**Kick-off memo: folding survey hexacopter**

We will build a folding electric hexacopter that lifts survey instruments. The buyers are integrators who fit each aircraft to one customer's quarry or power line. They add and rewire equipment themselves. Plan for 50 a year.

**Flight**
- Payload of 10 kg, up to 350 mm tall, on two 12 mm rods at 155 mm centres, which existing payload clamps fit.
- 1,680 mm between opposite rotors, as our buyers' flight settings and landing pads assume.
- At most 28 kg ready to fly, without payload.
- Lift of at least 1.5 times take-off weight with full payload and nearly empty packs, and 8 minutes of hover.
- Landings at 1.3 m/s with payload.

**Camera**
- It carries the buyers' survey camera (440 g, 112 × 92 × 62 mm), held steady about three axes.
- It sees all round, from straight down to 25° above the horizon, and turns at 150°/s.

**Transport and handling**
- Folded and standing on its own gear, it fits a box of 950 × 950 × 700 mm inside and survives 3 g in a van.
- One person unfolds it without tools. No single slip of a hand may let an arm fold in flight.

**Power**
- Buyers own 6-cell, 22 Ah packs of 206 × 91 × 68 mm and 2.5 kg. Use these, and charge them in place.
- The motors can be cut off from the packs from outside, by hand.
- Motor plugs and fuses can be reached without taking off an arm.

**Environment:** -10 to 40 °C, dust and passing showers.

**Cost:** €14,000 for parts and labour, without packs and camera. New tooling is limited to €15,000 in all.

We are a small aircraft workshop used to machining and sheet metal. We have no dust extraction for carbon fibre, so we can neither cut nor lay it up.

---

**1. Lift and load cases**

My mass budget is 21.9 kg. Metal tubes and plates may bring that nearer 25 kg, so I size lift for 35 kg with payload, or 343 N.

Six rotors on a 1,680 mm circle stand 840 mm apart. A 33 inch propeller (838 mm) would leave 2 mm between discs. A 30 inch one (762 mm) leaves about 78 mm.

I estimate 138 N and 4.9 N m per rotor at 4,000 rpm. Six give 828 N, or 2.4 times the weight on full packs. Thrust falls with voltage squared, so at 42 V instead of 50.4 V the ratio is 2.4 × 0.694 = 1.67.

Hover needs 57 N per rotor, so 4.9 × 57/138 = 2.0 N m.

**2. Two folds in each arm**

- A root fold alone fails. The pod's far edge lies 667 mm out along the arm, and the root pin is only 438 mm above the ground.
- A mid-arm fold alone fails too. Folded back level, the outer arm would bring its pod to about 130 mm from the centre, where the canopy stands.

So each arm folds 180° sideways at mid-arm and 85° down at the root. Folded, the aircraft measures about 835 mm across and 627 mm high.

The inner tube has an S-bend that lifts the outer tube by 47.5 mm. With a straight tube, a folded diagonal arm would lie 241 mm from the centre at a height where the body wall reaches 251 mm.

A folded root has no catch. The arm weighs about 2 kg, with its centre of mass some 85 mm from the root pin, so 3 g in a van turn it with 2 × 29.4 × 0.085 = 5 N m. Its own weight holds it with only 1.6 N m. So besides the strap round its two tubes, each arm has one to the landing gear: to the leg beside it or, for the two side arms, to the skid below. It pulls at least 170 mm from the pin and takes 5/0.17 = 29 N, against the 150 N that it can hold. In flight these six straps are rolled round the legs.

**3. Tubes without carbon**

Arms are 30 × 2 mm tube in 6061. At the root sleeve's mouth the moment is 138 N × 0.575 m = 79 N m. Divided by a section modulus of 1,155 mm³, that is 69 MPa, against 240 MPa at yield. At the peg holes in the fork sleeve, 47 MPa trebles to 141 MPa; their fatigue has to be worked out. The 26 mm bore also holds the coiled leads to the pod.

**4. One joint design, used twelve times**

Root and mid-arm joints share the sleeve, lever, spring and pins. That makes 600 of each a year instead of two sets of 300, which serves the cost aim.

- **Root:** the pin lies below the arm, so thrust presses the faces together. 138 N × 0.621 m = 86 N m over 44 mm puts about 2 kN on the 5 mm hardened pin, or 50 MPa in double shear. The latch holds the arm up when the rotors stand still; its load in a landing isn't known yet and has to be calculated.
- **Mid-arm:** the pin stands upright, so thrust tries to open the faces. 138 N × 0.365 m = 50 N m over the sleeve's 17.5 mm radius gives 2.9 kN. The hook's share is 27/50 of that, or 1.6 kN.

The hook's face is a 6° wedge that friction locks. An eccentric roller sets the grip up to 0.3 mm tighter or slacker, to take up tolerance and wear. At mid-arm a bail of bent stainless sheet swings under the thumb paddle, blocks it, and tightens the hook to an estimated 850 N. Opening that joint therefore takes two actions.

**5. Rotors**

Direct-drive outrunners avoid a gearbox. They are rated at 2.6 N m and peak at 5.6 N m, against 2.0 N m in hover and 4.9 N m at full thrust. Two 6901 bearings sit in the stator post, and a wave spring preloads them with 80 N.

The blades are glass-filled nylon, moulded over a 7075 tang. The tang takes the 1.8 kN pull to a hardened 8 mm bush. Bending and fatigue of the nylon still need a sum. At 300 of each hand a year, the two moulds are where most of the tooling money goes.

**6. Body, payload and landing gear**

- Two 2 mm plates in 7075 stand 42 mm apart. Root blocks, posts and leg blocks tie them together, so both plates take the arms' and legs' moments.
- The payload rods are 12 × 1.5 mm tube on hangers 270 mm apart. 50 N in the middle of one gives 3.4 N m over 116 mm³, or 29 MPa, and 70 MPa at the full lift of 2.4 g, where 6061 yields at 240 MPa. Their undersides are 412 mm above the ground.
- Legs and skids are 22 × 1.5 mm tube in 7075, which springs further than 6061 before it yields. A landing at 1.3 m/s brings ½ × 35 × 1.3² = 30 J. I estimate that the gear springs back from 38 J. If the rotors are cut at touchdown, the weight uses up the spare 8 J in 23 mm, so the gear's travel must be calculated.
- The canopy is vacuum-formed from 3 mm ASA over one male tool. The body wall is six sections printed in PA12. An injection mould for either would break the tooling limit.

**7. Power and wiring**

Two packs in series give 44.4 V. One pack, or two in parallel, would double the current for the same power. I allow 110 A in hover, so 80% of 22 Ah lasts 17.6/110 h = 9.6 minutes.

A loop key under the belly cuts the packs from everything beyond it. The distribution board hangs under the deck, with its main fuse and plugs facing a hatch.

Each arm's loom is tied at the frame and gripped in both tubes, so no fold pulls on a plug. A coil in the outer tube pays out 135 mm for the 85 mm that the mid-arm fold needs. At the root a loop pays out some 37 of 40 mm, so it must be made at least 3 mm longer.

**8. Camera gimbal**

Three hollow-shaft motors with slip rings let the camera pan without end. I estimate 0.0035 kg m² about the pan axis. Reaching 180°/s in 0.2 s then takes 0.0035 × 15.7 = 0.055 N m, against 0.06 N m rated and 0.1 N m at peak. The arms are milled from 6061 for stiffness, and the gimbal hangs on four rubber dampers.

**Making**

- Milled: sleeves, root blocks, levers, pods, hubs, gimbal arms.
- Turned: pins, bushes, bells, carriers, leg sockets.
- Laser-cut: plates, hatch, foam and rubber. The battery trays and bails are bent afterwards.
- Sawn or bent: all tubes. The S-tube is bent in the softer T4 temper and then aged.
- Bought: motor kits, speed controllers, bearings, plugs, avionics, gimbal motors.

**Assembly and service**

1. Build each motor on its carrier and screw it to its pod.
2. Clamp the tubes, pin the joints and set each eccentric until its latch shuts tight.
3. Fit posts, landing gear, rails and body wall to the bottom plate. Then fit the arms and tie their looms. Hang the gimbal.
4. Make up the deck with board and main harness on the bench, and screw it on.
5. Plug in the arms from below and shut the hatch.
6. Fit the packs, then the canopy, then the balanced propellers. The key goes in last.

**Check against the brief**

| Target | Verdict |
|---|---|
| 10 kg on 12 mm rods at 155 mm | Met in flight; the printed hangers are to be tested in hard landings |
| Payload 350 mm tall | Met when standing: 401 mm under the rods' hangers; how far the gear gives on landing is to be tested |
| 1,680 mm between rotors | Met |
| 28 kg | Budget 21.9 kg, possibly near 25 kg; to be weighed |
| Lift 1.5 times weight, packs low | 1.67 by estimate, but only in bursts of 3 s, as it draws more than 180 A; to be tested. Missed beyond that: 1.34 at the 180 A that the main plugs bear |
| 8 minutes of hover | 9.6 by estimate; to be tested |
| Landing at 1.3 m/s | 30 J against an estimated 38 J while the rotors carry the weight; to be tested, with the printed elbows between legs and skids |
| Camera view and 150°/s | Movement met: endless pan, 90° down, 30° up, 180°/s. Clear view all round missed: legs and payload block part of it to the sides and rear, and the front rotors cross it beside the nose at 25° up. Question to the buyers: will it do if the aircraft itself turns to look there? |
| Box of 950 × 950 × 700 mm | Met: about 835 mm at its widest and 627 mm high |
| 3 g in a van | Met by estimate for the arms: at 3 g the strap to the landing gear takes 29 N of its 150 N at each root, though it is one more thing to undo. Straps hold the mid-arm folds to over 4 g by estimate; to be tested. Not shown for the gimbal: its axes need a transport lock, and its dampers' load a sum |
| Unfolding without tools | Met with the bails as drawn; to be tried with the tighter hooks |
| No fold from one slip | Met in powered flight: bail at mid-arm, thrust at the root. Missed at the root with the rotors stopped |
| Buyers' packs, charged in place | Met for packs with a balance lead, a thermistor and charge protection, once they have the main plugs; others must be adapted. The buyers have yet to say what theirs have |
| Cut-off by hand from outside | Met: loop key |
| Plugs and fuses within reach | Met for plugs and main fuse: through the hatch, once the payload is off. The rotors' 60 A fuses aren't drawn yet |
| Buyers add and rewire equipment | Partly met: a 5 V service socket is free. All outlets at pack voltage are taken, so a fused spare must be added |
| -10 to 40 °C, dust, showers | To be tested, with cold packs and hot motors; the hinges have no seals and the floor's tie slots are open, so the distribution board must be coated |
| €14,000 and €15,000 of tooling | Not costed, which must be done before release; served by the shared joint, printed wall and formed canopy |

**Weak spots**

- The preload keeps the mid-arm faces shut up to (850 × 50/27) N × 0.0175 m = 28 N m. Hover puts 21 N m on them, but full thrust opens them slightly. A hook drawn to 2 kN would keep them shut up to 65 N m, against 50 N m at full thrust. So the bail must pull more than twice as hard; whether hand and bail bear that has to be tried.
- With the rotors stopped, only a single latch holds each root. A paddle knocked after landing could drop an arm with its blades still turning, so each root needs a bail too. Whether the folded outer arm and its strap clear it has to be checked, and the order of folding worked out with it: lowered to 65° while still straight, an arm would strike the ground.
- The main plugs are rated for 180 A and the fuse for 300 A, so full thrust is for short bursts. The fuse won't save the plugs from overheating, so the flight controller is set to bring the current back to 180 A after 3 s. With the packs down to 42 V, hover takes 110 × 44.4/42 = 116 A, so 180 A still lifts (180/116)^⅔ = 1.34 times the weight, which is short of the 1.5 asked. For 1.5, plugs and key must carry 116 × 1.5^1.5 = 213 A. The motors then give 3.0 N m, over their rated 2.6, so their heating must be worked out too. How long a burst the plugs bear is to be tested.
- Changing packs means undoing eight canopy screws.

**Not yet in the model that follows**

- Root bails and tighter mid-arm hooks: no release without them.
- The buyers' answer on the view: needed before release, as a no would move legs or camera.
- Main plugs and key for 213 A, the rotors' fuses, a spare outlet, a gimbal lock, the longer loops at the roots and the board's coating.

design.py (build123d, millimetres) builds the pieces and their assembly, and ends with product, the parts list, where each made piece names the folder of its shop programs. Its other words: bodies: what moves as one, the first standing still; joins: how the copies of a body hold; joints: a tree, each at 0 in the pose drawn; stops: copies that meet at the end of a range; springs: their two ends; cables: drawn only; order: each copy with the way it comes from, and how far; show: about six seconds of the product at work; carries: the load of its use; yearly: how many are made in a year; spec: the ratings, loads, sizes and flows of such a product; drives: what moves each axis; tools: tool points with their payload; balances: it walks, flies, swims or balances. Part 1 of 4:

FILE: design.py
"""Folding hexacopter, 1,680 mm between opposite rotors, standing on its skids with the nose toward -y."""

import functools
import math

from build123d import *


CUT = Mode.SUBTRACT
PITCH = {2: 0.4, 2.5: 0.45, 3: 0.5, 4: 0.7, 5: 0.8, 6: 1, 8: 1.25}
CLEAR = {2.2: 2.4, 2.5: 2.9, 3: 3.4, 4: 4.5, 5: 5.3, 6: 6.6, 8: 8.4}
PILOT = {2.2: 1.8, 2.9: 2.3}  # for thread-forming screws
WAVE_T = 0.5  # a DIN 137 wave washer, pressed flat
CLINCH_HOLE = 4.2  # for M3 clinch nuts and standoffs
LEAD_IN = 0.5
CORNER = 3.2  # inside corners of milled pieces
BLEND = 6.2  # deep inside corners of milled pieces

# Centre frame: two plates in an octagon, given as half width, distance of the diagonal sides, half length
PLATE = (221.5, 243.5, 293)
DIAGONAL = 36.5  # the way that the diagonal sides face, from +x
PLATE_T = 2
BELLY_Z = 438
FLOOR_Z = BELLY_Z + PLATE_T
FRAME_GAP = 42
ROOF_Z = FLOOR_Z + FRAME_GAP
DECK_Z = ROOF_Z + PLATE_T
NOTCH_HALF = 25  # each diagonal arm's root lies in a notch
LATCH_NOTCH = (209.5, 14)  # radius, half width
POST_D, POST_THREAD, SHORT_THREAD = 8, 10, 7.5
TIP_POST = (62, 262)  # in each quarter
GROMMET_D, GROMMET_BORE, GROMMET_LIP = 25, 19, 29
DECK_GROMMETS = ((0, 100), (0, -100))

# Arms
AZIMUTHS = (0, 60, 120, 180, 240, 300)
PIN_SIDE = (1, -1, 1, -1, -1, 1)  # 1: the arm folds anticlockwise
ROOT_R, ROOT_Z = 232, 465  # middle of the root joint's face
DIHEDRAL = 5
TUBE_D, TUBE_WALL = 30, 2
S_START, S_RADIUS, S_ANGLE, S_MIDDLE = 84, 60, 35, 45
S_RISE = 2 * S_RADIUS * (1 - math.cos(math.radians(S_ANGLE))) + S_MIDDLE * math.sin(math.radians(S_ANGLE))
S_RUN = 2 * S_RADIUS * math.sin(math.radians(S_ANGLE)) + S_MIDDLE * math.cos(math.radians(S_ANGLE))
FOLD_X = 256  # from the root, along the arm
POD_X = 621

# Folding joints: x along the arm from the joint's face, the pin toward +y and the latch toward -y
SLEEVE_D, SLEEVE_L, SLEEVE_BORE, SLEEVE_LIP, SLEEVE_WAY = 35, 46, 30.1, 4, 26
HINGE_Y, HINGE_D, KNUCKLE_R = 27, 5, 6
KNUCKLE_HALF, KNUCKLE_L, FORK_HALF, FORK_FLOOR, FORK_RIB_X = 9.95, 9, 10, HINGE_Y - 8.7, 16
BUSH_D, BUSH_L = 7, 5
RIB_HALF, SLIT = 6, 1.5
SAW_D, SAW_AT = 40, (28, 34.5)  # where the slit runs out
CLAMP_XS, CLAMP_Y = (24, 40), 23.3
KEYHOLE_X, KEYHOLE_D, KEYHOLE_SET, KEYHOLE_LIP = 32, 7, 2.6, 0.8  # the notch in each rib, and how far its centre lies under the rib's top
CATCH_HEADS = (6.9, 7.2)  # the stow catch: one head is bonded in its keyhole, the other snaps into the folded arm's
MOUTH = 1  # chamfer where the loom leaves a sleeve
ARM_PEG_X, FORK_PEG_X, PEG_HOLE = 32, 28, 3.1  # the bail turns on the outer sleeve's pegs
LAND_HALF, LAND_Z = 4, 18  # a flat along each side of the arm sleeve seats those pegs
LAND_FLANK = math.degrees(math.atan2(LAND_HALF, LAND_Z) + math.acos(SLEEVE_D / 2 / math.hypot(LAND_HALF, LAND_Z)))  # where it runs into the barrel
LATCH_Y, PIVOT_X, CATCH_X = -23, 12, -8
LATCH_PIN_D, PIN_PLAY = 4, 0.03
EAR_R, EAR_IN, EAR_OUT = 4.5, 6.2, 11
CAM_D, CAM_L, CAM_THROW, CAM_HOLE, TOMMY_D = 8, 12.3, 0.3, 4.1, 2  # the catch is an eccentric roller, turned to take up tolerance and wear
PAD_Y, PAD_L = -18, 20
LEVER_HALF, PADDLE_HALF, PADDLE_X, LEVER_L, THROAT_R = 6, 12, 30, 41, 2.1
WEDGE, HOOK_TIP, TAKE_UP = 6, 1.6, 1.2  # the hook's face locks itself; it reaches past the cam's centre, and has room to follow wear
HOOK_NECK = (8.5, 7)  # from the throat's roof to the lever's back, at the hook and over the pivot
LUG_RAMP, LUG_LIFT = (0.3, 3), 1.1  # the bail rides up the lever's lug: where the ramp begins beyond the bail's pivots, its length and its rise
SPRING_X, SPRING_D, SPRING_WIRE, SPRING_POCKET = 25, 6, 0.8, 6.5
SPRING_FOOT, SPRING_TOP, SPRING_FREE, SPRING_COILS = -16.5, -31.5, 20.5, 9  # 15 N fitted, over 5 N at the paddle
BAIL_T, BAIL_W, BAIL_HALF, BAIL_REACH, BAIL_BEND, BAIL_HOLE = 2.5, 10, LAND_Z + 0.1, 26.5, 2.5, 5.2
BAIL_BUSH, BAIL_FLANGE = (5, 3.1), (10, 0.7)  # diameter and height; the bush's length sets the squeeze of the wave washer
BAIL_WEB, FLAP_END, FLAP_HALF, FLAP_BLEND = (-1.5, 12.5), 48, 10, 5  # from the bail's pivots; the web's near edge stands 3 degrees past centre
ROOT_FOLD, ARM_FOLD, LATCH_LIFT = 85, 180, 14
RIB_TOP = HINGE_Y  # the two ribs meet when the arm is folded
BAIL_SWING = math.degrees(math.atan2(BAIL_REACH, FLAP_END) - math.asin(TUBE_D / 2 / math.hypot(BAIL_REACH, FLAP_END)))
HINGE_GROOVE, LATCH_GROOVE = (SLEEVE_D + 0.1, 4, 0.8), (2 * EAR_OUT + 0.1, 3.2, 0.7)  # for DIN 6799 clips: from the head, diameter, width
PIN_TAIL = 2.3  # beyond the groove's near edge
BLOCK_BACK, BLOCK_STEP, BLOCK_HALF, BLOCK_BORE, BLOCK_MOUTH = -44, -9.5, 24, 24, 1.3  # from the root's face
BLOCK_SCREWS = [(x, y) for x in (-37, -16) for y in (-19, 19)]

# Each arm's loom
WIRE_D, SIGNAL_D, LOOM_D, CORD_D = 4.4, 3, 10.5, 3  # 12 AWG, the CAN lead, the braid round all three, shock cord
GRIP_D, GRIP_BORE, GRIP_SLIT, GRIP_SET, RUBBER_T = 26.5, 9.5, 0.6, 2, 12
TIE_R, TIE_HALF, TIE_W, TIE_T, TIE_TOP, TIE_SLOT = 118, 4.6, 4.8, 1.3, 7, (7, 3)  # on the bottom plate

# Pods: z along the shaft, from the tube's axis
POD_D, POD_BORE, POD_ROOM, POD_BOTTOM, POD_TOP, POD_FLOOR = 92, 84, 82, -18, 8, -15.5
NECK_HALF, NECK_BLEND, POD_CHAMFER = 18, 10, 3
NECK_X = -math.sqrt((POD_D / 2 + NECK_BLEND) ** 2 - (NECK_HALF + NECK_BLEND) ** 2)
SOCKET_END, SOCKET_SPLIT, SOCKET_FLOOR = -96, -68, -54
CAP_END = SOCKET_SPLIT - 0.5
WING_Y, WING_T, WING_BLEND, CAP_GAP = 27, 6, 6.2, 1
CAP_SCREWS = [(x, y) for x in (-91.5, -73) for y in (-23.3, 23.3)]
WING_NOTCH = (-86, -78.5, 21)
POD_PEG_X = -82
POD_WAY_D, POD_WAY_Z = 18, -3
POD_SCREW_R, LOBE_R, SPIGOT_Z = 38.5, 4.5, 6
ESC_SCREWS = ((-14, 0), (22, 0))
ESC_X, ESC_HALF, ESC_TOP = (-24, 31), 21, -7.5
PHASES, PHASE_HOLE = ((-24, -12), (-20, -18), (-12, -24)), 5
PHASE_PLUG, PHASE_PLUG_AT = (21, 9, 10), (-4, 18)  # AMASS MR60: width, height, length of the grip; where it meets its socket
CARRIER_D, CARRIER_TOP, CARRIER_RECESS = 86, 11.5, (68, 9)
POST_SEAT_D, POST_SHOULDER_D, POST_TOP, POST_WAY = 36, 40, 40, 21
STATOR_D, STATOR_Z, STATOR_H, SLOTS, MAGNETS = 78, 17.5, 20, 24, 28
SHAFT_D, BEARING_D, BEARING_W, BEARING_ZS, SPACER_T = 12, 24, 6, (11, 34), 2
BEARING_SEAT = BEARING_D - 0.02  # N7 for a 6901 C3 bearing, set with retaining compound that holds it when the post is hot; each ring stops on a shoulder
JOURNAL_D, BELL_SEAT_D, BELL_HOLE = SHAFT_D - 0.01, 12.5, 12.47  # g5, so that the inner rings slide under the preload; only the step above is pressed
PRELOAD_SPRING = (12.3, 15.3, SPACER_T)  # between bell and upper inner ring: inside, outside, fitted height
SHAFT_END, SHAFT_HEAD_D, SHAFT_HEAD_T, CIRCLIP_D, CIRCLIP_T, CIRCLIP_GROOVE = 6, 15, 2, 11.5, 1, 1.1
SPACER_D, SPACER_BORE = 15, SHAFT_D + 0.1
BELL_D, BELL_BORE, BELL_Z, BELL_SEAT, BELL_CEILING, BELL_RIM, BELL_CROWN = 88, 85, 13.5, 40, 42, 45.5, 46.5
BELL_GROOVES, BELL_BOSS_D = (15.5, 17.5, 41, 43), 28
HUB_Z, HUB_SEAT, HUB_TOP, HUB_W, HUB_BLOCK = 55, 61, 70, 30, 41
HUB_SCREW_R, HUB_SCREW_Z, HUB_COUNTERBORE, PILOT_CHAMFER = 11, 64.5, 6.5, 0.3
HUB_PLATE_T, HUB_COVER, COVER_CHAMFER = 3, (48, 24, 3), 1.5
ACCESS_D, COVER_PEG = 6, (6.05, 4.4, 2.8)  # holes over the hub screws; the cover's pegs: outside, inside, length

# Blades: x from the shaft, leading edge toward +y, z from the middle of the root
BLADE_PIVOT, PIVOT_D, ROOT_HALF, TONGUE = 35, 8, 13, (86, 7, 6)  # the tongue's end, half width, and thickness there
PIVOT_FOOT, PIVOT_TOP = HUB_SEAT - 4, HUB_TOP + 1.5  # the pivot bush is let into hub and plate
ROOT_T, ROOT_DRAFT, NECK_T, NECK_END = 7.9, 2, 4, 56
TANG_T, TANG_R, TANG_BOSS, TANG_COVER = 3, 10, 14, 2  # moulded into root and tongue
TANG_KEYS, KEY_D, KEY_SHOULDER = (50, 60, 70, 80), 3, 4.5  # the nylon runs through three holes; a shouldered pin of the mould stands in the last
WASHER_D, WASHER_T = 21, 0.5  # with the root, the two leave 0.1 over the hub's seat
WAVE_SPRING, SPRING_GROOVE = (11.8, 15.6, 2.2), (10.6, 16.2)  # under the lower washer: inside, outside, fitted height; its groove
BLADE_Z = HUB_TOP - WASHER_T - ROOT_T / 2
GROOVE_Z = BLADE_Z - ROOT_T / 2 - WASHER_T - WAVE_SPRING[2]
BLADE_EDGE, CAMBER = 0.8, 0.05
FOIL = ((0, 0), (0.06, 0.5), (0.18, 0.9), (0.35, 1), (0.6, 0.78), (0.82, 0.4), (1, 0))  # share of the chord, share of the thickness
BLADE_ROWS = (  # radius; leading and trailing edge across; their heights; thickness
    (50, 12, -12, 0, 0, 3.8),
    (57, 13.5, -13.5, 0, 0, 3.8),
    (78, 18, -18, 2, -6, 4.2),
    (103, 21, -36, 3.5, -16, 4.4),
    (160, 20, -31, 3.5, -11, 4.2),
    (235, 19, -25, 3.5, -6, 3.6),
    (355, 16, -15, 3, -2, 2.2),
    (381, 9, -12, 2, -1, 1.6),
)
ROTOR_POSE = (104, 71, 104, 95, 89, 82)
_reach = (BLADE_PIVOT - HUB_BLOCK / 2 + 3, HUB_W / 2 - 3)
BLADE_FOLD = 180 - math.degrees(math.atan2(_reach[1], _reach[0]) + math.asin((ROOT_HALF + 3) / math.hypot(*_reach)))

CANOPY_SHEET, CANOPY_WALL, CANOPY_DRAFT, CANOPY_EDGE, CANOPY_BLEND = 3, 2.25, 3, 5.5, 2
CANOPY_FOOT, FLANGE_INSET = -7, -1.5  # from the edge of the plates
GASKET_T, RIM_SPACER = 3, (6, 2)  # a spacer at each screw, captive in a tight hole of the foam, leaves it squeezed by a third
RIM_Z = DECK_Z + RIM_SPACER[1]
CANOPY_TOP, TOP_HALF = 582, (162, 110)
NOSE_SLOPE, SIDE_SLOPE, CORNER_SLOPE, CORNER_WAY = 23.5, 56.5, 36, 68
RECESS_R, RECESS_HALVES, RECESS_FLARE = 205.5, (34, 29), 9  # side arms, diagonal arms
FLANGE_NOTCH_R, FLANGE_CORNER = 209, 8.5
CANOPY_SCREWS = ((243, -29.5), (266, 29.5))  # along and across the arm at 60 degrees
POCKET_HALF, POCKET_Y, POCKET_FLOOR, POCKET_R = 27.5, (-240, -164), 522, 5.5
POCKET_WALL, POCKET_LIP, POCKET_PLAY = 1.6, 4, 0.4
SCANNER_SEAL, SEAL_GROOVE = (10, 2), (2.6, 1.55)  # O-ring round the scanner's lead; width and depth of its groove
SCANNER_Y, SCANNER_D, SCANNER_H, SCANNER_SCREWS = -204, 38, 31, ((-15.8, -15.8), (15.8, 15.8))
BUTTON_Y, BUTTON_D = -256, 16
SERVICE_PORT_Z = 550
CANOPY_SOCKET_AT, CANOPY_SOCKET_SCREW_X = (-40, 184), 19  # one plug for all that the canopy carries
SLEEVED_D, CLIP_AT, CLIP_BASE, CLIP_DROP = 8, (12, 185), (20, 20, 2), 6.1  # its leads run in one sleeve from a clip under the roof

# Satellite heads and antennas
MAST_FOOT, MAST_LEAN, MAST_D, MAST_SPAN = (45, 207), 40, 8, (10, 80)
FOOT_D, FOOT_T, FOOT_SCREW_X, MAST_WAY = 36, 4, 13.5, 6
HEAD_Y, HEAD_Z, HEAD_D, HEAD_H = 247, 613, 65, 14
HEAD_RING, HEAD_SEAM, HEAD_WINDOW = 30, 5, (10, 5)  # the ring on top, the height of the seam, the lamp window at each side
AERIAL_AT, AERIAL_WAY, AERIAL_RISE, AERIAL_STEM, AERIAL_L = (90, 300, 457), 59, 46, 54, 76

# Band: a closed wall; rows of (stand-off from the plates' edge, height)
BAND_ROWS = ((0, FLOOR_Z), (7.5, 447), (8.5, 466), (0, ROOF_Z))
BAND_WALL, BAND_FLANGE, BAND_GAP = 2, 9, 0.2
BAND_SIDE_SCREW, COLUMN_D = (212, 31), 9
LAMP_Z, LAMP_Y, LAMP_HALF, LAMP_SEAT = 461, -304, (30, 17), -299
LAMP_BOARD, LAMP_SCREW_X, BOARD_T = (42, 15), 17, 1.6

# Landing gear
LEG_D, LEG_WALL = 22, 1.5
SKID_X, SKID_Y, SKID_Z = 253, 284, 16
LEG_SPLAY, LEG_RAKE = 14.3, 16.5  # outward, and fore and aft within the frame's plane
ELBOW_D, ELBOW_LEG, ELBOW_SKID, ELBOW_FLOOR, ELBOW_SCREW = 32, 62, 74, 26, 14
ELBOW_FLAT = 3.5  # the flat on the corner, from where the tubes' axes meet
LEG_SOCKET_D, LEG_HEAD_D, LEG_SOCKET_L, LEG_SOCKET_FLOOR, LEG_BOLT, LEG_SCREW_R = 27, 42, 56, 24, 42, 13
BOLT_HOLE = 4.1
LEG_BLOCK_D, LEG_BLOCK_BORE, LEG_BLOCK_FOOT, LEG_COUNTERBORE = 36, 17, 8, 7.5  # ties each socket to the deck
LEG_WAY = Rot(0, -LEG_SPLAY, 0) * Rot(LEG_RAKE, 0, 0)  # z runs up the leg at +x, +y
LEG_UP = Plane(LEG_WAY).z_dir
LEG_L = (BELLY_Z - SKID_Z) / LEG_UP.Z
LEG_TOP = Vector(SKID_X, SKID_Y, SKID_Z) + LEG_UP * LEG_L
LEG_LEAN = math.degrees(math.acos(LEG_UP.Z))
LEG_AZIMUTH = math.degrees(math.atan2(-LEG_UP.Y, -LEG_UP.X))
LEG_TWIST = Plane(LEG_WAY).x_dir.get_angle(Plane(Rot(0, 0, LEG_AZIMUTH)).y_dir)  # between its two cross holes

# Supply and avionics
BATTERY, BATTERY_X = (91, 206, 68), 87
TRAY_T, TRAY_LIP, TRAY_SCREW_Y, TRAY_WINDOW, PAD_T = 1.5, 14, 116, (50, 150, 12), 2
LIP_PAD, LIP_PAD_Z = (26, 9), 9
STRAP_Y, STRAP_W, STRAP_T = 58, 25, 1.5
INLET_AT, INLET_HOLE, INLET_SCREW_X, INLET_POLE, INLET_DEPTH, FLANGE_T = (40, -150), (46, 22), 28, 10, 16, 3  # in the nose, far from the compasses
KEY_AT, CHARGE_AT, BALANCE_AT, BELLY_FLANGE = (150, -70), (-150, -92), (-150, -60), 5  # three sockets face down through the bottom plate, outside the rails
CHARGE_HOLE, CHARGE_SCREW_X, BALANCE_HOLE, BALANCE_SCREW_X = (17, 10), 14, (30, 12), 20
MONITOR_Y, MONITOR_SIZE, BALANCE_NOSE, BALANCE_GRIP = -184, (40, 32, 12), (6, 23, 5), (8, 26, 7)  # the battery monitor, and the plug of each pack's balance lead
HALL_SIZE, HALL_HOLE, INLET_Z = (12, 30, 20), 11, DECK_Z - 11  # the current sensor round the link between the packs, and the height of that link
FC_TRAY, FC_SCREW, FC_STANDOFF, FC_SIZE = (62, 120), (26, 54), 12, (44, 94, 31)
PDB_FLATS, PDB_SCREW_R, PDB_STANDOFF, PDB_T = 140, 70, 8, 2  # the board hangs under the deck, with its parts toward the hatch
PDB_Z = DECK_Z - PDB_STANDOFF
PAD_Z = PDB_Z - PDB_T
TERMINAL_D, TERMINAL_HOLE, TERMINAL_H, MINUS_AT = 16, 11, 12, (44, 30)  # the minus terminal's radius and azimuth on the board
FUSE_SPAN, FUSE_BLADE, FUSE_BODY = 50.8, (68, 16, 1.5), (29, 19, 11)  # MEGA
LUG_T, LUG_BARREL, LUG_L, MAIN_D = 2.5, 9.4, 36, 10  # for 25 mm2
OUTLET_BODY, OUTLET_PITCH, OUTLET_HOLE = 16.35, 7.2, 2.7  # AMASS XT60PW
FEED_R, FEED_WAYS, FEED_PITCH = 56, (210, 270, 330), 3.96  # three small outlets at pack voltage, JST VH
HATCH_OPENING, HATCH_FLATS, HATCH_SCREW_R, HATCH_Z = 190, 214, 115, BELLY_Z - PLATE_T  # all plugs, fuses and terminals lie over it
RADIO_Y, RADIO_SIZE, RADIO_SCREW = 225, (76, 50, 16), (32, 19)
MODULE_AT, MODULE_SIZE, CONVERTER_Y, CONVERTER_SIZE, RECEIVER_Y = (150, 80), (56, 40, 14), -165, (44, 60, 18), 135
RAIL_X, RAIL_Z, RAIL_D, RAIL_WALL, RAIL_L, HANGER_Y, HANGER_SCREW_X = 77.5, 418, 12, 1.5, 320, 135, 13
STOW_W, STOW_T, STOW_TURNS, STOW_ASIDE = 16, 1.4, 5, 16  # in flight the six stow straps are rolled round the rails, beside the hangers
GEAR_TURNS, GEAR_STRAP_ZS = 7, (72, 90)  # six longer straps hold the folded roots, and in flight are rolled round the legs, so far from the elbows' corners

# Gimbal: x along the line of sight, from the point where the pan and roll axes cross
GIMBAL_Y, GIMBAL_Z, PAN_POSE, ROLL_POSE = -255, 255, 10, -20
DAMPER_AT, DAMPER_D, DAMPER_H = (48, 24), 18, 30
GIMBAL_PLATE_Z = BELLY_Z - DAMPER_H - PLATE_T
GIMBAL_HOUSING_D, GIMBAL_HOUSING_H, GIMBAL_SCREW_R = 52, 17, 21
GIMBAL_MOTOR_D, GIMBAL_MOTOR_H, GIMBAL_MOTOR_SCREW_R, GIMBAL_WAY, GIMBAL_WEB = 39, 18, 11, 8, 4
PAN_TOP = GIMBAL_PLATE_Z - GIMBAL_HOUSING_H - GIMBAL_Z  # the motors' fixed faces
ROLL_BACK, TILT_SIDE = -86, -68
TILT_AT = (32, 19)  # the camera's centre of mass, placed so that all three axes are in balance
PAN_HUB_H, PAN_HUB_BORE, PAN_COVER_T, COVER_SCREW_UP, GIMBAL_BEAM = 24, 33, 2, 3.5, (22, 12)
GROOVE_W, GROOVE_DEPTH, GROOVE_BEND, GIMBAL_BLEND = 5, 5, 18, 6.2  # the loom lies in a groove along each arm
CAMERA_X, CAMERA_HOOD, CAMERA_HALF, CAMERA_SCREW_X = (-48, 64), 42, (46, 31), 6
SENSOR_SIZE, SENSOR_AT, SENSOR_SEAT, SENSOR_GROOVE = (14, 14, 3), (-2, -29.5), (14.4, 1.5), 3  # the inertial unit on the cradle: x and z; its seat's width and depth; its lead's groove


def sin(a):
    return math.sin(math.radians(a))


def cos(a):
    return math.cos(math.radians(a))


def tan(a):
    return math.tan(math.radians(a))


def polar(r, a):
    return r * cos(a), r * sin(a)


def turned(point, a):
    return point[0] * cos(a) - point[1] * sin(a), point[0] * sin(a) + point[1] * cos(a)


def quarters(x, y):
    return [(x, y), (-x, y), (-x, -y), (x, -y)]


def ring_of(r, count, start=0):
    return [polar(r, start + 360 * k / count) for k in range(count)]


def span(x, y, z, mode=Mode.ADD):
    """A block between two values on each axis; one number stands for that much to each side."""
    x, y, z = (sorted(v) if isinstance(v, tuple) else (-v, v) for v in (x, y, z))
    with Locations((x[0], y[0], z[0])):
        Box(x[1] - x[0], y[1] - y[0], z[1] - z[0], align=Align.MIN, mode=mode)


def rod(d, start, way, length, mode=Mode.ADD, end_d=None):
    """A cylinder or cone from a point along a way."""
    with Locations(Plane(start, z_dir=way)):
        if end_d is None:
            Cylinder(d / 2, length, align=(Align.CENTER, Align.CENTER, Align.MIN), mode=mode)
        else:
            Cone(d / 2, end_d / 2, length, align=(Align.CENTER, Align.CENTER, Align.MIN), mode=mode)


def hole(d, start, way, depth, lead_in=0):
    rod(d, start, way, depth, CUT)
    if lead_in:
        rod(d + 2 * lead_in, start, way, lead_in, CUT, d)


def tapped(d, start, way, depth):
    """A blind thread, with its core hole three pitches deeper."""
    hole(d, start, way, depth)
    hole(d - PITCH[d], start, way, depth + 3 * PITCH[d])


def near(shapes, *points):
    """The vertex or edge nearest to each point."""
    return [min(shapes, key=lambda s: (s.center() - Vector(p)).length) for p in points]


def lathe(*points):
    """The half section of a turned piece, from (diameter, z)."""
    with BuildSketch(Plane.XZ) as section:
        Polygon(*[(d / 2, z) for d, z in points], align=None)
    return section.sketch


def rounded_box(plane, x, y, r):
    """A rectangle with round corners between two values on each axis of a plane."""
    x, y = (sorted(v) if isinstance(v, tuple) else (-v, v) for v in (x, y))
    with BuildSketch(plane) as outline:
        with Locations((sum(x) / 2, sum(y) / 2)):
            RectangleRounded(x[1] - x[0], y[1] - y[0], r)
    return outline.sketch


def octagon(offset=0.0):
    """The corners of the plates' outline, moved outward by an offset."""
    half_x, diagonal, half_y = (v + offset for v in PLATE)
    side = (half_x, (diagonal - half_x * cos(DIAGONAL)) / sin(DIAGONAL))
    end = ((diagonal - half_y * sin(DIAGONAL)) / cos(DIAGONAL), half_y)
    return [side, end, (-end[0], end[1]), (-side[0], side[1]), (-side[0], -side[1]), (-end[0], -end[1]), (end[0], -end[1]), (side[0], -side[1])]


def slope_z(y):
    """Height of the canopy's outside on its middle line."""
    return CANOPY_TOP - max(abs(y) - TOP_HALF[1], 0) * tan(NOSE_SLOPE)


def on_slope(x, y):
    return Pos(x, y, slope_z(y)) * Rot(-math.copysign(NOSE_SLOPE, y), 0, 0)


UP, DOWN, OUT, BACK, LEFT, RIGHT = (0, 0, 1), (0, 0, -1), (1, 0, 0), (-1, 0, 0), (0, 1, 0), (0, -1, 0)
SIDE_COLUMN, END_COLUMN = (turned(p, 60) for p in CANOPY_SCREWS)
CANOPY_HOLES = quarters(*SIDE_COLUMN) + quarters(*END_COLUMN)
BAND_HOLES = CANOPY_HOLES + quarters(*BAND_SIDE_SCREW)
ROOT_HOLES = [turned((ROOT_R + x, y), a) for a in AZIMUTHS for x, y in BLOCK_SCREWS]
TRAY_POSTS = quarters(BATTERY_X, TRAY_SCREW_Y)
POSTS = TRAY_POSTS + quarters(*TIP_POST)
LEG_PLACES = [(x, y, math.degrees(math.atan2(math.copysign(sin(LEG_AZIMUTH), y), math.copysign(cos(LEG_AZIMUTH), x)))) for x, y in quarters(LEG_TOP.X, LEG_TOP.Y)]
LEG_HOLES, LEG_DECK_HOLES = ([(x + dx, y + dy) for x, y, a in LEG_PLACES for dx, dy in ring_of(LEG_SCREW_R, 4, a + start)] for start in (45, 0))
HANGER_HOLES = [(x + s * HANGER_SCREW_X, y) for x, y in quarters(RAIL_X, HANGER_Y) for s in (-1, 1)]
STOW_STRAPS = quarters(RAIL_X, HANGER_Y + STOW_ASIDE) + [(RAIL_X, s * (HANGER_Y - STOW_ASIDE)) for s in (-1, 1)]
DAMPERS = [(x, GIMBAL_Y + y) for x, y in quarters(*DAMPER_AT)]
RADIO_HOLES = [(x, RADIO_Y + y) for x, y in quarters(*RADIO_SCREW)]
PDB_HOLES = ring_of(PDB_SCREW_R, 6, 30)
HATCH_HOLES = ring_of(HATCH_SCREW_R, 6, 30)
TERMINAL_SPOTS = ((0, 0), (0, FUSE_SPAN), polar(*MINUS_AT))  # plus, the post for the main fuse and its lead, minus
BELLY_SOCKETS = ((Pos(*KEY_AT) * Rot(0, 0, 90), INLET_HOLE, INLET_SCREW_X), (Pos(*CHARGE_AT), CHARGE_HOLE, CHARGE_SCREW_X), (Pos(*BALANCE_AT), BALANCE_HOLE, BALANCE_SCREW_X))
BELLY_HOLES = [tuple((place * Pos(s * half, 0)).position)[:2] for place, _, half in BELLY_SOCKETS for s in (-1, 1)]
CANOPY_SOCKET_HOLES = [(CANOPY_SOCKET_AT[0] + s * CANOPY_SOCKET_SCREW_X, CANOPY_SOCKET_AT[1]) for s in (-1, 1)]
INLETS = [(s * INLET_AT[0], INLET_AT[1]) for s in (-1, 1)]
INLET_HOLES = [(x + s * INLET_SCREW_X, y) for x, y in INLETS for s in (-1, 1)]
POD_HOLES = ring_of(POD_SCREW_R, 4, 45)
HUB_HOLES = ring_of(HUB_SCREW_R, 4, 45)
MOTOR_HOLES = ring_of(GIMBAL_MOTOR_SCREW_R, 3, 90)
HOUSING_HOLES = ring_of(GIMBAL_SCREW_R, 3, 30)
COVER_SCREW_WAYS = (45, 135, 225, 315)


# ---------------------------------------------------------------- centre frame

def plate_outline(notch_r):
    with BuildSketch() as outline:
        Polygon(*octagon(), align=None)
        fillet(outline.vertices(), 12)
        for a in AZIMUTHS:
            if a % 180:
                with Locations(Rot(0, 0, a) * Pos(notch_r + 50, 0)):
                    RectangleRounded(100, 2 * NOTCH_HALF, 1, mode=CUT)
    return outline.sketch


def hexagon(flats, r):
    """Lies like the distribution board, with a flat toward each arm."""
    with BuildSketch() as outline:
        RegularPolygon(flats / 2, 6, major_radius=False, rotation=30)
        fillet(outline.vertices(), r)
    return outline.sketch


def make_bottom_plate():
    with BuildPart() as plate:
        with BuildSketch():
            add(plate_outline(PLATE[0]))
            for d, places in ((CLEAR[4], ROOT_HOLES + POSTS + LEG_HOLES), (CLEAR[3], BAND_HOLES + HANGER_HOLES + DAMPERS + RADIO_HOLES + BELLY_HOLES), (CLINCH_HOLE, HATCH_HOLES), (GROMMET_D, [(0, GIMBAL_Y)])):
                with Locations(*places):
                    Circle(d / 2, mode=CUT)
            add(hexagon(HATCH_OPENING, 12), mode=CUT)
            with PolarLocations(TIE_R, len(AZIMUTHS)):
                with GridLocations(0, 2 * TIE_HALF + TIE_SLOT[1], 1, 2):
                    RectangleRounded(*TIE_SLOT, 0.5, mode=CUT)  # for the looms' ties; they also drain the bay
            for place, size, _ in BELLY_SOCKETS:
                with Locations(place):
                    RectangleRounded(*size, 2, mode=CUT)
        extrude(amount=PLATE_T)
    return plate.part


def make_board_hatch():
    """A closed cover under the distribution board; unscrewed, it slides out sideways over a rail"""
    with BuildPart() as hatch:
        with BuildSketch():
            add(hexagon(HATCH_FLATS, 12))
            with Locations(*HATCH_HOLES):
                Circle(CLEAR[3] / 2, mode=CUT)
        extrude(amount=PLATE_T)
    return hatch.part


def make_deck():
    with BuildPart() as deck:
        with BuildSketch():
            add(plate_outline(ROOT_R + BLOCK_STEP))
            for a in AZIMUTHS:
                with Locations(Rot(0, 0, a) * Pos(LATCH_NOTCH[0] + 20, 0)):
                    RectangleRounded(40, 2 * LATCH_NOTCH[1], 2, mode=CUT)
            for d, places in ((CLEAR[4], ROOT_HOLES + POSTS + LEG_DECK_HOLES), (CLEAR[3], CANOPY_HOLES), (CLINCH_HOLE, quarters(*FC_SCREW) + PDB_HOLES + INLET_HOLES + CANOPY_SOCKET_HOLES), (GROMMET_D, DECK_GROMMETS)):
                with Locations(*places):
                    Circle(d / 2, mode=CUT)
            with Locations(*INLETS):
                RectangleRounded(*INLET_HOLE, 2, mode=CUT)
            with Locations(*[p for s in (-1, 1) for p in quarters(BATTERY_X + s * (BATTERY[0] + STRAP_T) / 2, STRAP_Y)]):
                RectangleRounded(4, STRAP_W + 3, 1.5, mode=CUT)
            for places, size in ((((95, 0), (-95, 0)), (50, 170)), (((0, 0),), (36, 90)), (((0, -230),), (130, 44)), (quarters(164, 62), (34, 60))):  # windows
                with Locations(*places):
                    RectangleRounded(*size, 12, mode=CUT)
        extrude(amount=PLATE_T)
    return deck.part


def make_frame_post():
    with BuildPart() as post:
        rod(POST_D, (0, 0, 0), UP, FRAME_GAP)
        chamfer(post.edges().filter_by(GeomType.CIRCLE), LEAD_IN)
        tapped(4, (0, 0, 0), UP, POST_THREAD)
        tapped(4, (0, 0, FRAME_GAP), DOWN, POST_THREAD)
    return post.part


# ---------------------------------------------------------------- folding joints

BLOCK_PIN = turned((0, -HINGE_Y), DIHEDRAL)
BLOCK_CATCH = turned((CATCH_X, -LATCH_Y), DIHEDRAL)
BLOCK_Z = (FLOOR_Z - ROOT_Z, ROOF_Z - ROOT_Z)
BLOCK_RELIEF = (BLOCK_PIN[0] - CORNER, BLOCK_PIN[1] + 12)


def make_root_block():
    """Lies between the plates; the arm is pinned in its fork and latched to the ears on top."""
    (low, high), back, foot = BLOCK_Z, BLOCK_STEP + CORNER, BLOCK_PIN[1] - KNUCKLE_R
    with BuildPart() as block:
        span((BLOCK_BACK, BLOCK_STEP), BLOCK_HALF, BLOCK_Z)
        with BuildSketch(Plane.XZ) as nose:
            Polygon((BLOCK_STEP, high), (BLOCK_STEP, low), (back, low), (back, foot + 2), (back + 2, foot), (BLOCK_PIN[0], foot), BLOCK_PIN, (-high * tan(DIHEDRAL), high), align=None)
            with Locations(BLOCK_PIN):
                Circle(KNUCKLE_R)
            fillet(near(nose.vertices(), turned((0, KNUCKLE_R - HINGE_Y), DIHEDRAL)), CORNER)
        extrude(amount=SLEEVE_D / 2, both=True)
        with BuildSketch(Plane.XZ):
            with Locations(BLOCK_CATCH):
                Circle(EAR_R)
                Rectangle(2 * EAR_R, 8, align=(Align.CENTER, Align.MAX))
        extrude(amount=EAR_OUT, both=True)
        span((BLOCK_BACK, 0), EAR_IN, (high, high + 12), CUT)
        extrude(rounded_box(Plane.XY.offset(BLOCK_PIN[1] + KNUCKLE_R), (BLOCK_STEP, 30), FORK_HALF, CORNER), amount=-20, mode=CUT)  # its roof stops the folded arm
        extrude(rounded_box(Plane.YZ.offset(BLOCK_RELIEF[0]), FORK_HALF, (-50, BLOCK_RELIEF[1]), CORNER), amount=20, mode=CUT)
        extrude(rounded_box(Plane.XZ, (BLOCK_BACK + 6, BLOCK_STEP - 5), (-12, 4), BLEND), amount=BLOCK_HALF, both=True, mode=CUT)
        hole(BLOCK_BORE, (BLOCK_BACK, 0, 0), OUT, 50, MOUTH)
        rod(BLOCK_BORE, (-BLOCK_MOUTH, 0, 0), OUT, 3, CUT, BLOCK_BORE + 6)
        hole(HINGE_D, (BLOCK_PIN[0], -20, BLOCK_PIN[1]), LEFT, 40)
        hole(CAM_HOLE, (BLOCK_CATCH[0], -20, BLOCK_CATCH[1]), LEFT, 40)
        for x, y in BLOCK_SCREWS:
            tapped(4, (x, y, low), UP, SHORT_THREAD)
            tapped(4, (x, y, high), DOWN, SHORT_THREAD)
    return block.part


def barrel(x, lug_y, lug_half):
    """The section of a sleeve with a lug toward lug_y, blended into it."""
    foot = math.copysign(math.sqrt((SLEEVE_D / 2) ** 2 - lug_half**2), lug_y)
    with BuildSketch(Plane.YZ.offset(x)) as section:
        Circle(SLEEVE_D / 2)
        with Locations((lug_y / 2, 0)):
            Rectangle(abs(lug_y), 2 * lug_half)
        if lug_half < SLEEVE_D / 2:
            fillet(near(section.vertices(), (foot, lug_half), (foot, -lug_half)), BLEND)
    return section.sketch


def latch_ears(x):
    with BuildSketch() as ears:
        with Locations((x, LATCH_Y)):
            Circle(EAR_R)
            Rectangle(2 * EAR_R, PAD_Y - LATCH_Y, align=(Align.CENTER, Align.MIN))
    return ears.sketch


def slit_outline(way):
    with BuildSketch() as slit:
        SlotCenterPoint((way * (SAW_AT[0] + 20), SAW_AT[1]), (way * SAW_AT[0], SAW_AT[1]), SAW_D)
    return slit.sketch


def keyhole(way):
    """The notch in a rib: a round seat behind two rounded lips."""
    x, y = way * KEYHOLE_X, RIB_TOP - KEYHOLE_SET
    with BuildSketch() as notch:
        with Locations((x, y)):
            Circle(KEYHOLE_D / 2)
        with Locations((x, RIB_TOP)):
            Rectangle(2 * KEYHOLE_D, 5, align=(Align.CENTER, Align.MIN))
        fillet([v for v in notch.vertices() if abs(v.Y - RIB_TOP) < 0.01 and abs(v.X - x) < KEYHOLE_D / 2], KEYHOLE_LIP)
    return notch.sketch


def sleeve_features(way, pin_x, pin_hole, peg_x):
    """Tube socket, slit clamp, pegs and latch ears, on the side of the joint that way names."""
    extrude(latch_ears(pin_x), amount=EAR_OUT, both=True)
    span(SLEEVE_L, (PAD_Y, 2 * LATCH_Y), EAR_IN, CUT)
    hole(pin_hole, (pin_x, LATCH_Y, -EAR_OUT), UP, 2 * EAR_OUT)
    hole(SLEEVE_BORE, (way * SLEEVE_L, 0, 0), (-way, 0, 0), SLEEVE_L - SLEEVE_LIP, LEAD_IN)
    hole(SLEEVE_WAY, (0, 0, 0), (way, 0, 0), SLEEVE_LIP, MOUTH)
    extrude(slit_outline(way), amount=SLIT / 2, both=True, mode=CUT)
    extrude(keyhole(way), amount=10, both=True, mode=CUT)
    for x in CLAMP_XS:
        hole(CLEAR[3], (way * x, CLAMP_Y, 0), UP, 10)
        hole(3, (way * x, CLAMP_Y, 0), DOWN, 10)
    hole(3, (way * peg_x, 0, -20), UP, 40)


def make_arm_sleeve():
    """The moving half of every folding joint: knuckle, lever ears and spring seat."""
    with BuildPart() as sleeve:
        extrude(barrel(0, RIB_TOP, RIB_HALF), amount=SLEEVE_L)
        extrude(barrel(0, RIB_TOP, KNUCKLE_HALF), amount=KNUCKLE_L)
        extrude(barrel(0, PAD_Y, EAR_OUT), amount=PAD_L)
        with BuildSketch(Plane.YZ):
            land, flank = quarters(LAND_HALF, LAND_Z), quarters(*polar(SLEEVE_D / 2, 90 - LAND_FLANK))
            Polygon(flank[0], *land[:2], *flank[1:3], *land[2:], flank[3], align=None)
        extrude(amount=SLEEVE_L)
        with BuildSketch() as knuckle:
            with Locations((0, HINGE_Y)):
                Circle(KNUCKLE_R)
                with Locations(Rot(0, 0, 90 + DIHEDRAL - ROOT_FOLD)):
                    Rectangle(KNUCKLE_R, KNUCKLE_R, align=(Align.MAX, Align.MIN))  # the heel
            with Locations((0, RIB_TOP)):
                Rectangle(KNUCKLE_L, 13, align=(Align.MIN, Align.MAX))
            fillet(near(knuckle.vertices(), (KNUCKLE_R, RIB_TOP), (0, HINGE_Y - KNUCKLE_R)), CORNER)
            fillet(near(knuckle.vertices(), (-KNUCKLE_R, HINGE_Y + KNUCKLE_R)), 1)
        extrude(amount=KNUCKLE_HALF, both=True)
        hole(BUSH_D, (0, HINGE_Y, -KNUCKLE_HALF), UP, 2 * KNUCKLE_HALF)
        sleeve_features(1, PIVOT_X, LATCH_PIN_D, ARM_PEG_X)
        hole(SPRING_POCKET, (SPRING_X, SPRING_FOOT, 0), RIGHT, 3)
    return sleeve.part


def make_fork_sleeve():
    """The fixed half of the mid-arm joint: fork and catch ears."""
    with BuildPart() as sleeve:
        extrude(barrel(0, RIB_TOP, RIB_HALF), amount=-SLEEVE_L)
        extrude(barrel(0, HINGE_Y, SLEEVE_D / 2), amount=-KNUCKLE_L)
        extrude(barrel(0, PAD_Y, EAR_OUT), amount=CATCH_X - EAR_R)
        with BuildSketch() as ears:
            with Locations((0, HINGE_Y)):
                Circle(KNUCKLE_R)
                Rectangle(KNUCKLE_L, 10, align=(Align.MAX, Align.MAX))
            fillet(near(ears.vertices(), (-KNUCKLE_R, HINGE_Y), (0, HINGE_Y - KNUCKLE_R)), CORNER)
        extrude(amount=SLEEVE_D / 2, both=True)
        span((-FORK_RIB_X, 10), (FORK_FLOOR, 40), FORK_HALF, CUT)
        hole(HINGE_D, (0, HINGE_Y, -20), UP, 40)
        sleeve_features(-1, CATCH_X, CAM_HOLE, FORK_PEG_X)
    return sleeve.part


def make_stow_catch():
    """Rubber, in the fork sleeve's keyhole. It holds the folded arm with 2.5 N m while its stow strap goes on"""
    with BuildPart() as catch:
        with BuildSketch() as outline:
            for s, d in zip((-1, 1), CATCH_HEADS):
                with Locations((0, s * KEYHOLE_SET)):
                    Circle(d / 2)
            fillet([v for v in outline.vertices() if abs(v.Y) < 1], KEYHOLE_LIP)
        extrude(amount=RUBBER_T)
    return catch.part


def make_loom_grip():
    """Rubber; opened at its slit, laid round the loom and pressed into a tube's end"""
    with BuildPart() as grip:
        with BuildSketch():
            Circle(GRIP_D / 2)
            Circle(GRIP_BORE / 2, mode=CUT)
            Rectangle(GRIP_SLIT, GRIP_D, align=(Align.CENTER, Align.MIN), mode=CUT)
        extrude(amount=RUBBER_T)
    return grip.part


def make_catch_cam():
    """Its screw lies off its axis and clamps it to one ear. With the arm folded it is turned by a tommy bar, 0.3 tighter or slacker"""
    with BuildPart() as cam:
        rod(CAM_D, (0, 0, -CAM_L / 2), UP, CAM_L)
        hole(4, (0, CAM_THROW, -CAM_L / 2), UP, CAM_L)
        hole(TOMMY_D, (CAM_D / 2, CAM_THROW, 0), BACK, CAM_D / 2)
    return cam.part


def make_latch_lever():
    """A hook at one end and a paddle at the other, about its pivot; a heel meets the sleeve when it is pressed.
    The spring drops the hook's face behind the catch cam like a wedge. At mid-arm the bail then rides up the lug under the paddle,
    drives the wedge 0.7 further, which draws the joint tight with about 850 N, and goes past centre against the slope behind the lug."""
    catch, cam_r = CATCH_X - PIVOT_X, CAM_D / 2
    face, roof = catch - cam_r / cos(WEDGE), -CAM_THROW - cam_r - TAKE_UP
    heel = turned((7, PAD_Y - LATCH_Y), -LATCH_LIFT)
    pivots, rest = ARM_PEG_X - PIVOT_X, -BAIL_REACH - BAIL_T - LATCH_Y
    slope, waist = pivots + BAIL_WEB[0] - THROAT_R * tan(25), rest + 1.6
    crest, nose = (pivots + LUG_RAMP[0], rest), (pivots + sum(LUG_RAMP), rest - LUG_LIFT)
    hook = (*((face - (y + CAM_THROW) * tan(WEDGE), y) for y in (roof, HOOK_TIP - CAM_THROW)), (catch - 6, HOOK_TIP - CAM_THROW), (catch - 10.5, -4.5), (catch - 8.5, roof - HOOK_NECK[0]))
    back, paddle = (0, roof - HOOK_NECK[1]), ((20, -15), (LEVER_L, -15.5), (LEVER_L, -12.6), (pivots + 1, -12.2))
    with BuildPart() as lever:
        with BuildSketch() as side:
            with BuildLine():
                Polyline(crest, (slope, rest), (slope - 1.6 / tan(50), waist), (8.5, waist), heel, (0, 4.2), (-9, 3.9), (-13, roof), *hook, back, *paddle, nose)
                TangentArc(crest, nose, tangent=(1, 0))
            make_face()
            fillet(near(side.vertices(), hook[0], (-13, roof), paddle[3], (slope, rest), (8.5, waist)), THROAT_R)
            fillet(near(side.vertices(), back, paddle[0]), 12)
            fillet(near(side.vertices(), hook[4]), 4)
            fillet(near(side.vertices(), *paddle[1:3], hook[3], (-9, 3.9)), 1)
        extrude(amount=PADDLE_HALF, both=True)
        for s in (-1, 1):
            span((-40, PADDLE_X - PIVOT_X), 20, (s * LEVER_HALF, s * PADDLE_HALF), CUT)
        hole(LATCH_PIN_D, (0, 0, -LEVER_HALF), UP, 2 * LEVER_HALF)
        hole(SPRING_POCKET, (SPRING_X - PIVOT_X, SPRING_TOP - LATCH_Y, 0), LEFT, 7)
    return lever.part


def make_latch_spring():
    with BuildPart() as spring:
        rod(SPRING_D, (0, 0, 0), UP, SPRING_FOOT - SPRING_TOP)
        hole(SPRING_D - 2 * SPRING_WIRE, (0, 0, 0), UP, SPRING_FOOT - SPRING_TOP)
    return spring.part


def headed_pin(d, tip, under, head, top, bevel):
    """A pin's outline as (diameter, z), from its tip to the top of its head."""
    return (d - 2 * LEAD_IN, tip), (d, tip + LEAD_IN), (d, under), (head, under), (head, top - bevel), (head - 2 * bevel, top)


def revolve_pin(outline):
    revolve(lathe((0, outline[0][1]), *outline, (0, outline[-1][1])), Axis.Z)


def groove(floor, d, low, high):
    revolve(lathe((floor, low), (d, low), (d, high), (floor, high)), Axis.Z, mode=CUT)


LATCH_PIN = headed_pin(LATCH_PIN_D - PIN_PLAY, -LATCH_GROOVE[0] - PIN_TAIL, 0, 7, 1.5, 0.5)
HINGE_PIN = headed_pin(HINGE_D - PIN_PLAY, -HINGE_GROOVE[0] - PIN_TAIL, 0, 9, 2, 0.7)


def grooved_pin(outline, start, floor, width):
    """Hardened and ground; the head bears at z = 0, and the groove takes a DIN 6799 clip."""
    with BuildPart() as pin:
        revolve_pin(outline)
        groove(floor, outline[1][0] + 1, -start - width, -start)
    return pin.part


def make_latch_pin():
    return grooved_pin(LATCH_PIN, *LATCH_GROOVE)


def make_hinge_pin():
    return grooved_pin(HINGE_PIN, *HINGE_GROOVE)


def bail_leg():
    """One leg, from its pivot to where the bend begins."""
    end = BAIL_BEND - BAIL_REACH
    with BuildSketch() as leg:
        Circle(BAIL_W / 2)
        Polygon((-BAIL_W / 2, 0), (BAIL_WEB[0], end + 3), (BAIL_WEB[0], end), (BAIL_WEB[1], end), (BAIL_WEB[1], end + 3), polar(BAIL_W / 2, 20), align=None)
        Circle(BAIL_HOLE / 2, mode=CUT)
    return leg.sketch

def bail_flap():
    """The flat of the web, and the flap that is blended into it."""
    with BuildSketch() as flap:
        add(rounded_box(Plane.XY, (BAIL_WEB[0], FLAP_END), FLAP_HALF, 3))
        with Locations((sum(BAIL_WEB) / 2, 0)):
            Rectangle(BAIL_WEB[1] - BAIL_WEB[0], 2 * (BAIL_HALF - BAIL_BEND))
        fillet(near(flap.vertices(), (BAIL_WEB[1], FLAP_HALF), (BAIL_WEB[1], -FLAP_HALF)), FLAP_BLEND)
    return flap.sketch


def make_safety_bail():
    """Pulled up by its flap with about 50 N, it tightens the latch and blocks the paddle, until the flap is pressed against the tube."""
    with BuildPart() as bail:
        for grow, mode in ((BAIL_T, Mode.ADD), (0, CUT)):
            extrude(rounded_box(Plane.YZ.offset(BAIL_WEB[0]), (-BAIL_REACH - grow, 0), BAIL_HALF + grow, BAIL_BEND + grow), amount=BAIL_WEB[1] - BAIL_WEB[0], mode=mode)
        span(20, (BAIL_BEND - BAIL_REACH, 1), BAIL_HALF + 2 * BAIL_T, CUT)
        for z in (BAIL_HALF, -BAIL_HALF - BAIL_T):
            extrude(Pos(0, 0, z) * bail_leg(), amount=BAIL_T, dir=UP)
        extrude(Plane.XZ.offset(BAIL_REACH) * bail_flap(), amount=BAIL_T, dir=RIGHT)
    return bail.part


BAIL_BUSH_H = BAIL_BUSH[1] + BAIL_FLANGE[1]


def make_bail_bush():
    """Screwed tight on the sleeve's land. The bail turns on it, and a wave washer under its flange holds the bail where it is put"""
    with BuildPart() as bush:
        revolve(lathe((PEG_HOLE, 0), (BAIL_BUSH[0], 0), BAIL_BUSH, (BAIL_FLANGE[0], BAIL_BUSH[1]), (BAIL_FLANGE[0], BAIL_BUSH_H), (PEG_HOLE, BAIL_BUSH_H)), Axis.Z)
    return bush.part


def make_inner_tube():
    """Rises through an S-bend from the root sleeve to the fork sleeve."""
    end = FOLD_X - SLEEVE_LIP
    with BuildPart() as tube:
        with BuildLine(Plane.XZ) as path:
            first = Line((SLEEVE_LIP, 0), (S_START, 0))
            lower = JernArc((S_START, 0), (1, 0), S_RADIUS, S_ANGLE)
            middle = Line(foot := (S_START + S_RADIUS * sin(S_ANGLE), S_RADIUS * (1 - cos(S_ANGLE))), knee := (foot[0] + S_MIDDLE * cos(S_ANGLE), foot[1] + S_MIDDLE * sin(S_ANGLE)))
            JernArc(knee, polar(1, S_ANGLE), S_RADIUS, -S_ANGLE)
            Line((S_START + S_RUN, S_RISE), (end, S_RISE))
        with BuildSketch(Plane.YZ.offset(SLEEVE_LIP)):
            Circle(TUBE_D / 2)
            Circle(TUBE_D / 2 - TUBE_WALL, mode=CUT)
        sweep(path=path.line)
        hole(PEG_HOLE, (ARM_PEG_X, -20, 0), LEFT, 40)
        hole(PEG_HOLE, (FOLD_X - FORK_PEG_X, 0, S_RISE - 20), UP, 40)
    return tube.part


OUTER_TUBE_END = POD_X - FOLD_X + SOCKET_FLOOR
OUTER_TUBE_PEG = POD_X - FOLD_X + POD_PEG_X


def make_outer_tube():
    with BuildPart() as tube:
        rod(TUBE_D, (SLEEVE_LIP, 0, 0), OUT, OUTER_TUBE_END - SLEEVE_LIP)
        hole(TUBE_D - 2 * TUBE_WALL, (0, 0, 0), OUT, OUTER_TUBE_END)
        hole(PEG_HOLE, (ARM_PEG_X, 0, -20), UP, 40)
        hole(PEG_HOLE, (OUTER_TUBE_PEG, 0, 0), DOWN, 20)
    return tube.part


# ---------------------------------------------------------------- pods and rotors

def winged(x, low, high):
    """The section of the pod's socket, with a wing to each side between two heights."""
    with BuildSketch(Plane.YZ.offset(x)) as section:
        Circle(SLEEVE_D / 2)
        with Locations((0, (low + high) / 2)):
            Rectangle(2 * WING_Y, high - low)
        fillet([v for v in section.vertices() if abs(v.X) < SLEEVE_D / 2 and abs(v.Y) > 3], WING_BLEND)
    return section.sketch


def wing_notches():
    for s in (-1, 1):
        extrude(rounded_box(Plane.XY, WING_NOTCH[:2], (s * WING_NOTCH[2], s * 40), CORNER), amount=12, both=True, mode=CUT)


def pod_outline():
    with BuildSketch() as outline:
        Circle(POD_D / 2)
        Rectangle(60, 2 * NECK_HALF, align=(Align.MAX, Align.CENTER))
        fillet(near(outline.vertices(), (-42, NECK_HALF), (-42, -NECK_HALF)), NECK_BLEND)
    return outline.sketch


def make_pod_base():
    """A cup for the speed controller, on a socket that is clamped to the tube."""
    with BuildPart() as base:
        extrude(winged(SOCKET_END, -WING_T, WING_T), amount=NECK_X - SOCKET_END)
        for s in (-1, 1):
            extrude(rounded_box(Plane.XY, (SOCKET_SPLIT, 0), (s * NECK_HALF, s * 40), CORNER), amount=20, both=True, mode=CUT)
        span((SOCKET_END, SOCKET_SPLIT + CORNER), 40, (-20, 0), CUT)
        with BuildPart() as cup:
            extrude(Pos(0, 0, POD_BOTTOM) * pod_outline(), amount=POD_TOP - POD_BOTTOM)
            chamfer(cup.edges().group_by(Axis.Z)[0], POD_CHAMFER)
            span((NECK_X - 30, NECK_X), 40, 40, CUT)
        hole(POD_BORE, (0, 0, POD_TOP), DOWN, POD_TOP - SPIGOT_Z, LEAD_IN)
        with BuildSketch(Plane.XY.offset(POD_FLOOR)) as room:
            Circle(POD_ROOM / 2)
            with Locations(*POD_HOLES):
                Circle(LOBE_R, mode=CUT)
            fillet([v for v in room.vertices() if abs(v.Y) > 1], BLEND)
        extrude(amount=SPIGOT_Z - POD_FLOOR, mode=CUT)
        hole(SLEEVE_BORE, (SOCKET_END, 0, 0), OUT, SOCKET_FLOOR - SOCKET_END)
        hole(POD_WAY_D, (SOCKET_FLOOR, 0, POD_WAY_Z), OUT, 20)
        wing_notches()
        for x, y in POD_HOLES + list(ESC_SCREWS):
            hole(CLEAR[3], (x, y, POD_BOTTOM), UP, 30)
        for x, y in CAP_SCREWS:
            hole(3, (x, y, 0), UP, 10)
    return base.part


def make_clamp_cap():
    """Squeezes the tube against the pod's socket; a peg keeps the pod upright."""
    with BuildPart() as cap:
        extrude(winged(SOCKET_END, -WING_T, WING_T), amount=CAP_END - SOCKET_END)
        span((SOCKET_END, 0), 40, (-CAP_GAP, 20), CUT)
        hole(SLEEVE_BORE, (SOCKET_END, 0, 0), OUT, 40)
        wing_notches()
        for x, y in CAP_SCREWS:
            hole(CLEAR[3], (x, y, 0), DOWN, 10)
        hole(3, (POD_PEG_X, 0, 0), DOWN, 20)
    return cap.part


CARRIER_OUTSIDE = ((POST_SEAT_D - 1.05, POST_TOP), (POST_SEAT_D - 0.05, POST_TOP - LEAD_IN), (POST_SEAT_D - 0.05, STATOR_Z), (POST_SHOULDER_D, STATOR_Z), (POST_SHOULDER_D, CARRIER_TOP), (CARRIER_D - 1, CARRIER_TOP), (CARRIER_D, CARRIER_TOP - LEAD_IN), (CARRIER_D, POD_TOP))
CARRIER_SPIGOT = ((POD_BORE - 1.1, SPIGOT_Z), (POD_BORE - 0.1, SPIGOT_Z + LEAD_IN), (POD_BORE - 0.1, POD_TOP))
CARRIER_UPPER = ((BEARING_SEAT + 1, POST_TOP), (BEARING_SEAT, POST_TOP - LEAD_IN), (BEARING_SEAT, BEARING_ZS[1]), (POST_WAY, BEARING_ZS[1]))
CARRIER_LOWER = ((CARRIER_RECESS[0], SPIGOT_Z), CARRIER_RECESS, (BEARING_SEAT + 1, CARRIER_RECESS[1]), (BEARING_SEAT, CARRIER_RECESS[1] + LEAD_IN), (BEARING_SEAT, BEARING_ZS[0] + BEARING_W), (POST_WAY, BEARING_ZS[0] + BEARING_W))


def make_motor_carrier():
    """The pod's lid, with the post for the stator and both bearings"""
    with BuildPart() as carrier:
        revolve(lathe(*CARRIER_OUTSIDE, *CARRIER_SPIGOT[::-1], *CARRIER_LOWER, *CARRIER_UPPER[::-1]), Axis.Z)
        for x, y in POD_HOLES:
            hole(3, (x, y, SPIGOT_Z), UP, 8)
        for x, y in PHASES:
            hole(PHASE_HOLE, (x, y, SPIGOT_Z), UP, 8)
    return carrier.part


BELL_OUTSIDE = ((BELL_BOSS_D - 1, HUB_Z), (BELL_BOSS_D, HUB_Z - LEAD_IN), (BELL_BOSS_D, BELL_CROWN + 1), (BELL_BOSS_D + 2, BELL_CROWN), (BELL_D - 3, BELL_RIM), (BELL_D, BELL_RIM - 1.5))
BELL_INSIDE = ((BELL_BORE + 1, BELL_Z), (BELL_BORE, BELL_Z + LEAD_IN), (BELL_BORE, BELL_SEAT), (BELL_BORE - 4, BELL_SEAT), (BELL_BORE - 4, BELL_CEILING), (BELL_HOLE, BELL_CEILING))
BELL_GROOVE, BELL_THREAD = (0.7, 0.3), 8


def make_motor_bell():
    with BuildPart() as bell:
        revolve(lathe(*BELL_OUTSIDE, (BELL_D, BELL_Z), *BELL_INSIDE, (BELL_HOLE, HUB_Z - LEAD_IN), (BELL_HOLE + 2 * LEAD_IN, HUB_Z)), Axis.Z)
        for z in BELL_GROOVES:
            groove(BELL_D - 2 * BELL_GROOVE[1], BELL_D, z, z + BELL_GROOVE[0])
        for x, y in HUB_HOLES:
            tapped(3, (x, y, HUB_Z), DOWN, BELL_THREAD)
    return bell.part


CIRCLIP_Z = BEARING_ZS[0] - SPACER_T - CIRCLIP_T  # the clip bears on the groove's lower flank
MOTOR_SHAFT = ((JOURNAL_D - 2 * LEAD_IN, SHAFT_END), (JOURNAL_D, SHAFT_END + LEAD_IN), (JOURNAL_D, BELL_CEILING), *headed_pin(BELL_SEAT_D, BELL_CEILING, HUB_Z, SHAFT_HEAD_D - 0.04, HUB_Z + SHAFT_HEAD_T, LEAD_IN)[1:])


def make_motor_shaft():
    """Its journal passes freely through the bell, and its step is pressed in; its head takes the thrust and centres the hub"""
    with BuildPart() as shaft:
        revolve_pin(MOTOR_SHAFT)
        groove(CIRCLIP_D, SHAFT_D + 1, CIRCLIP_Z, CIRCLIP_Z + CIRCLIP_GROOVE)
    return shaft.part


def make_bearing_spacer():
    """Between the circlip and the lower bearing; it bears on the inner ring only"""
    with BuildPart() as spacer:
        rod(SPACER_D, (0, 0, 0), UP, SPACER_T)
        hole(SPACER_BORE, (0, 0, 0), UP, SPACER_T)
    return spacer.part
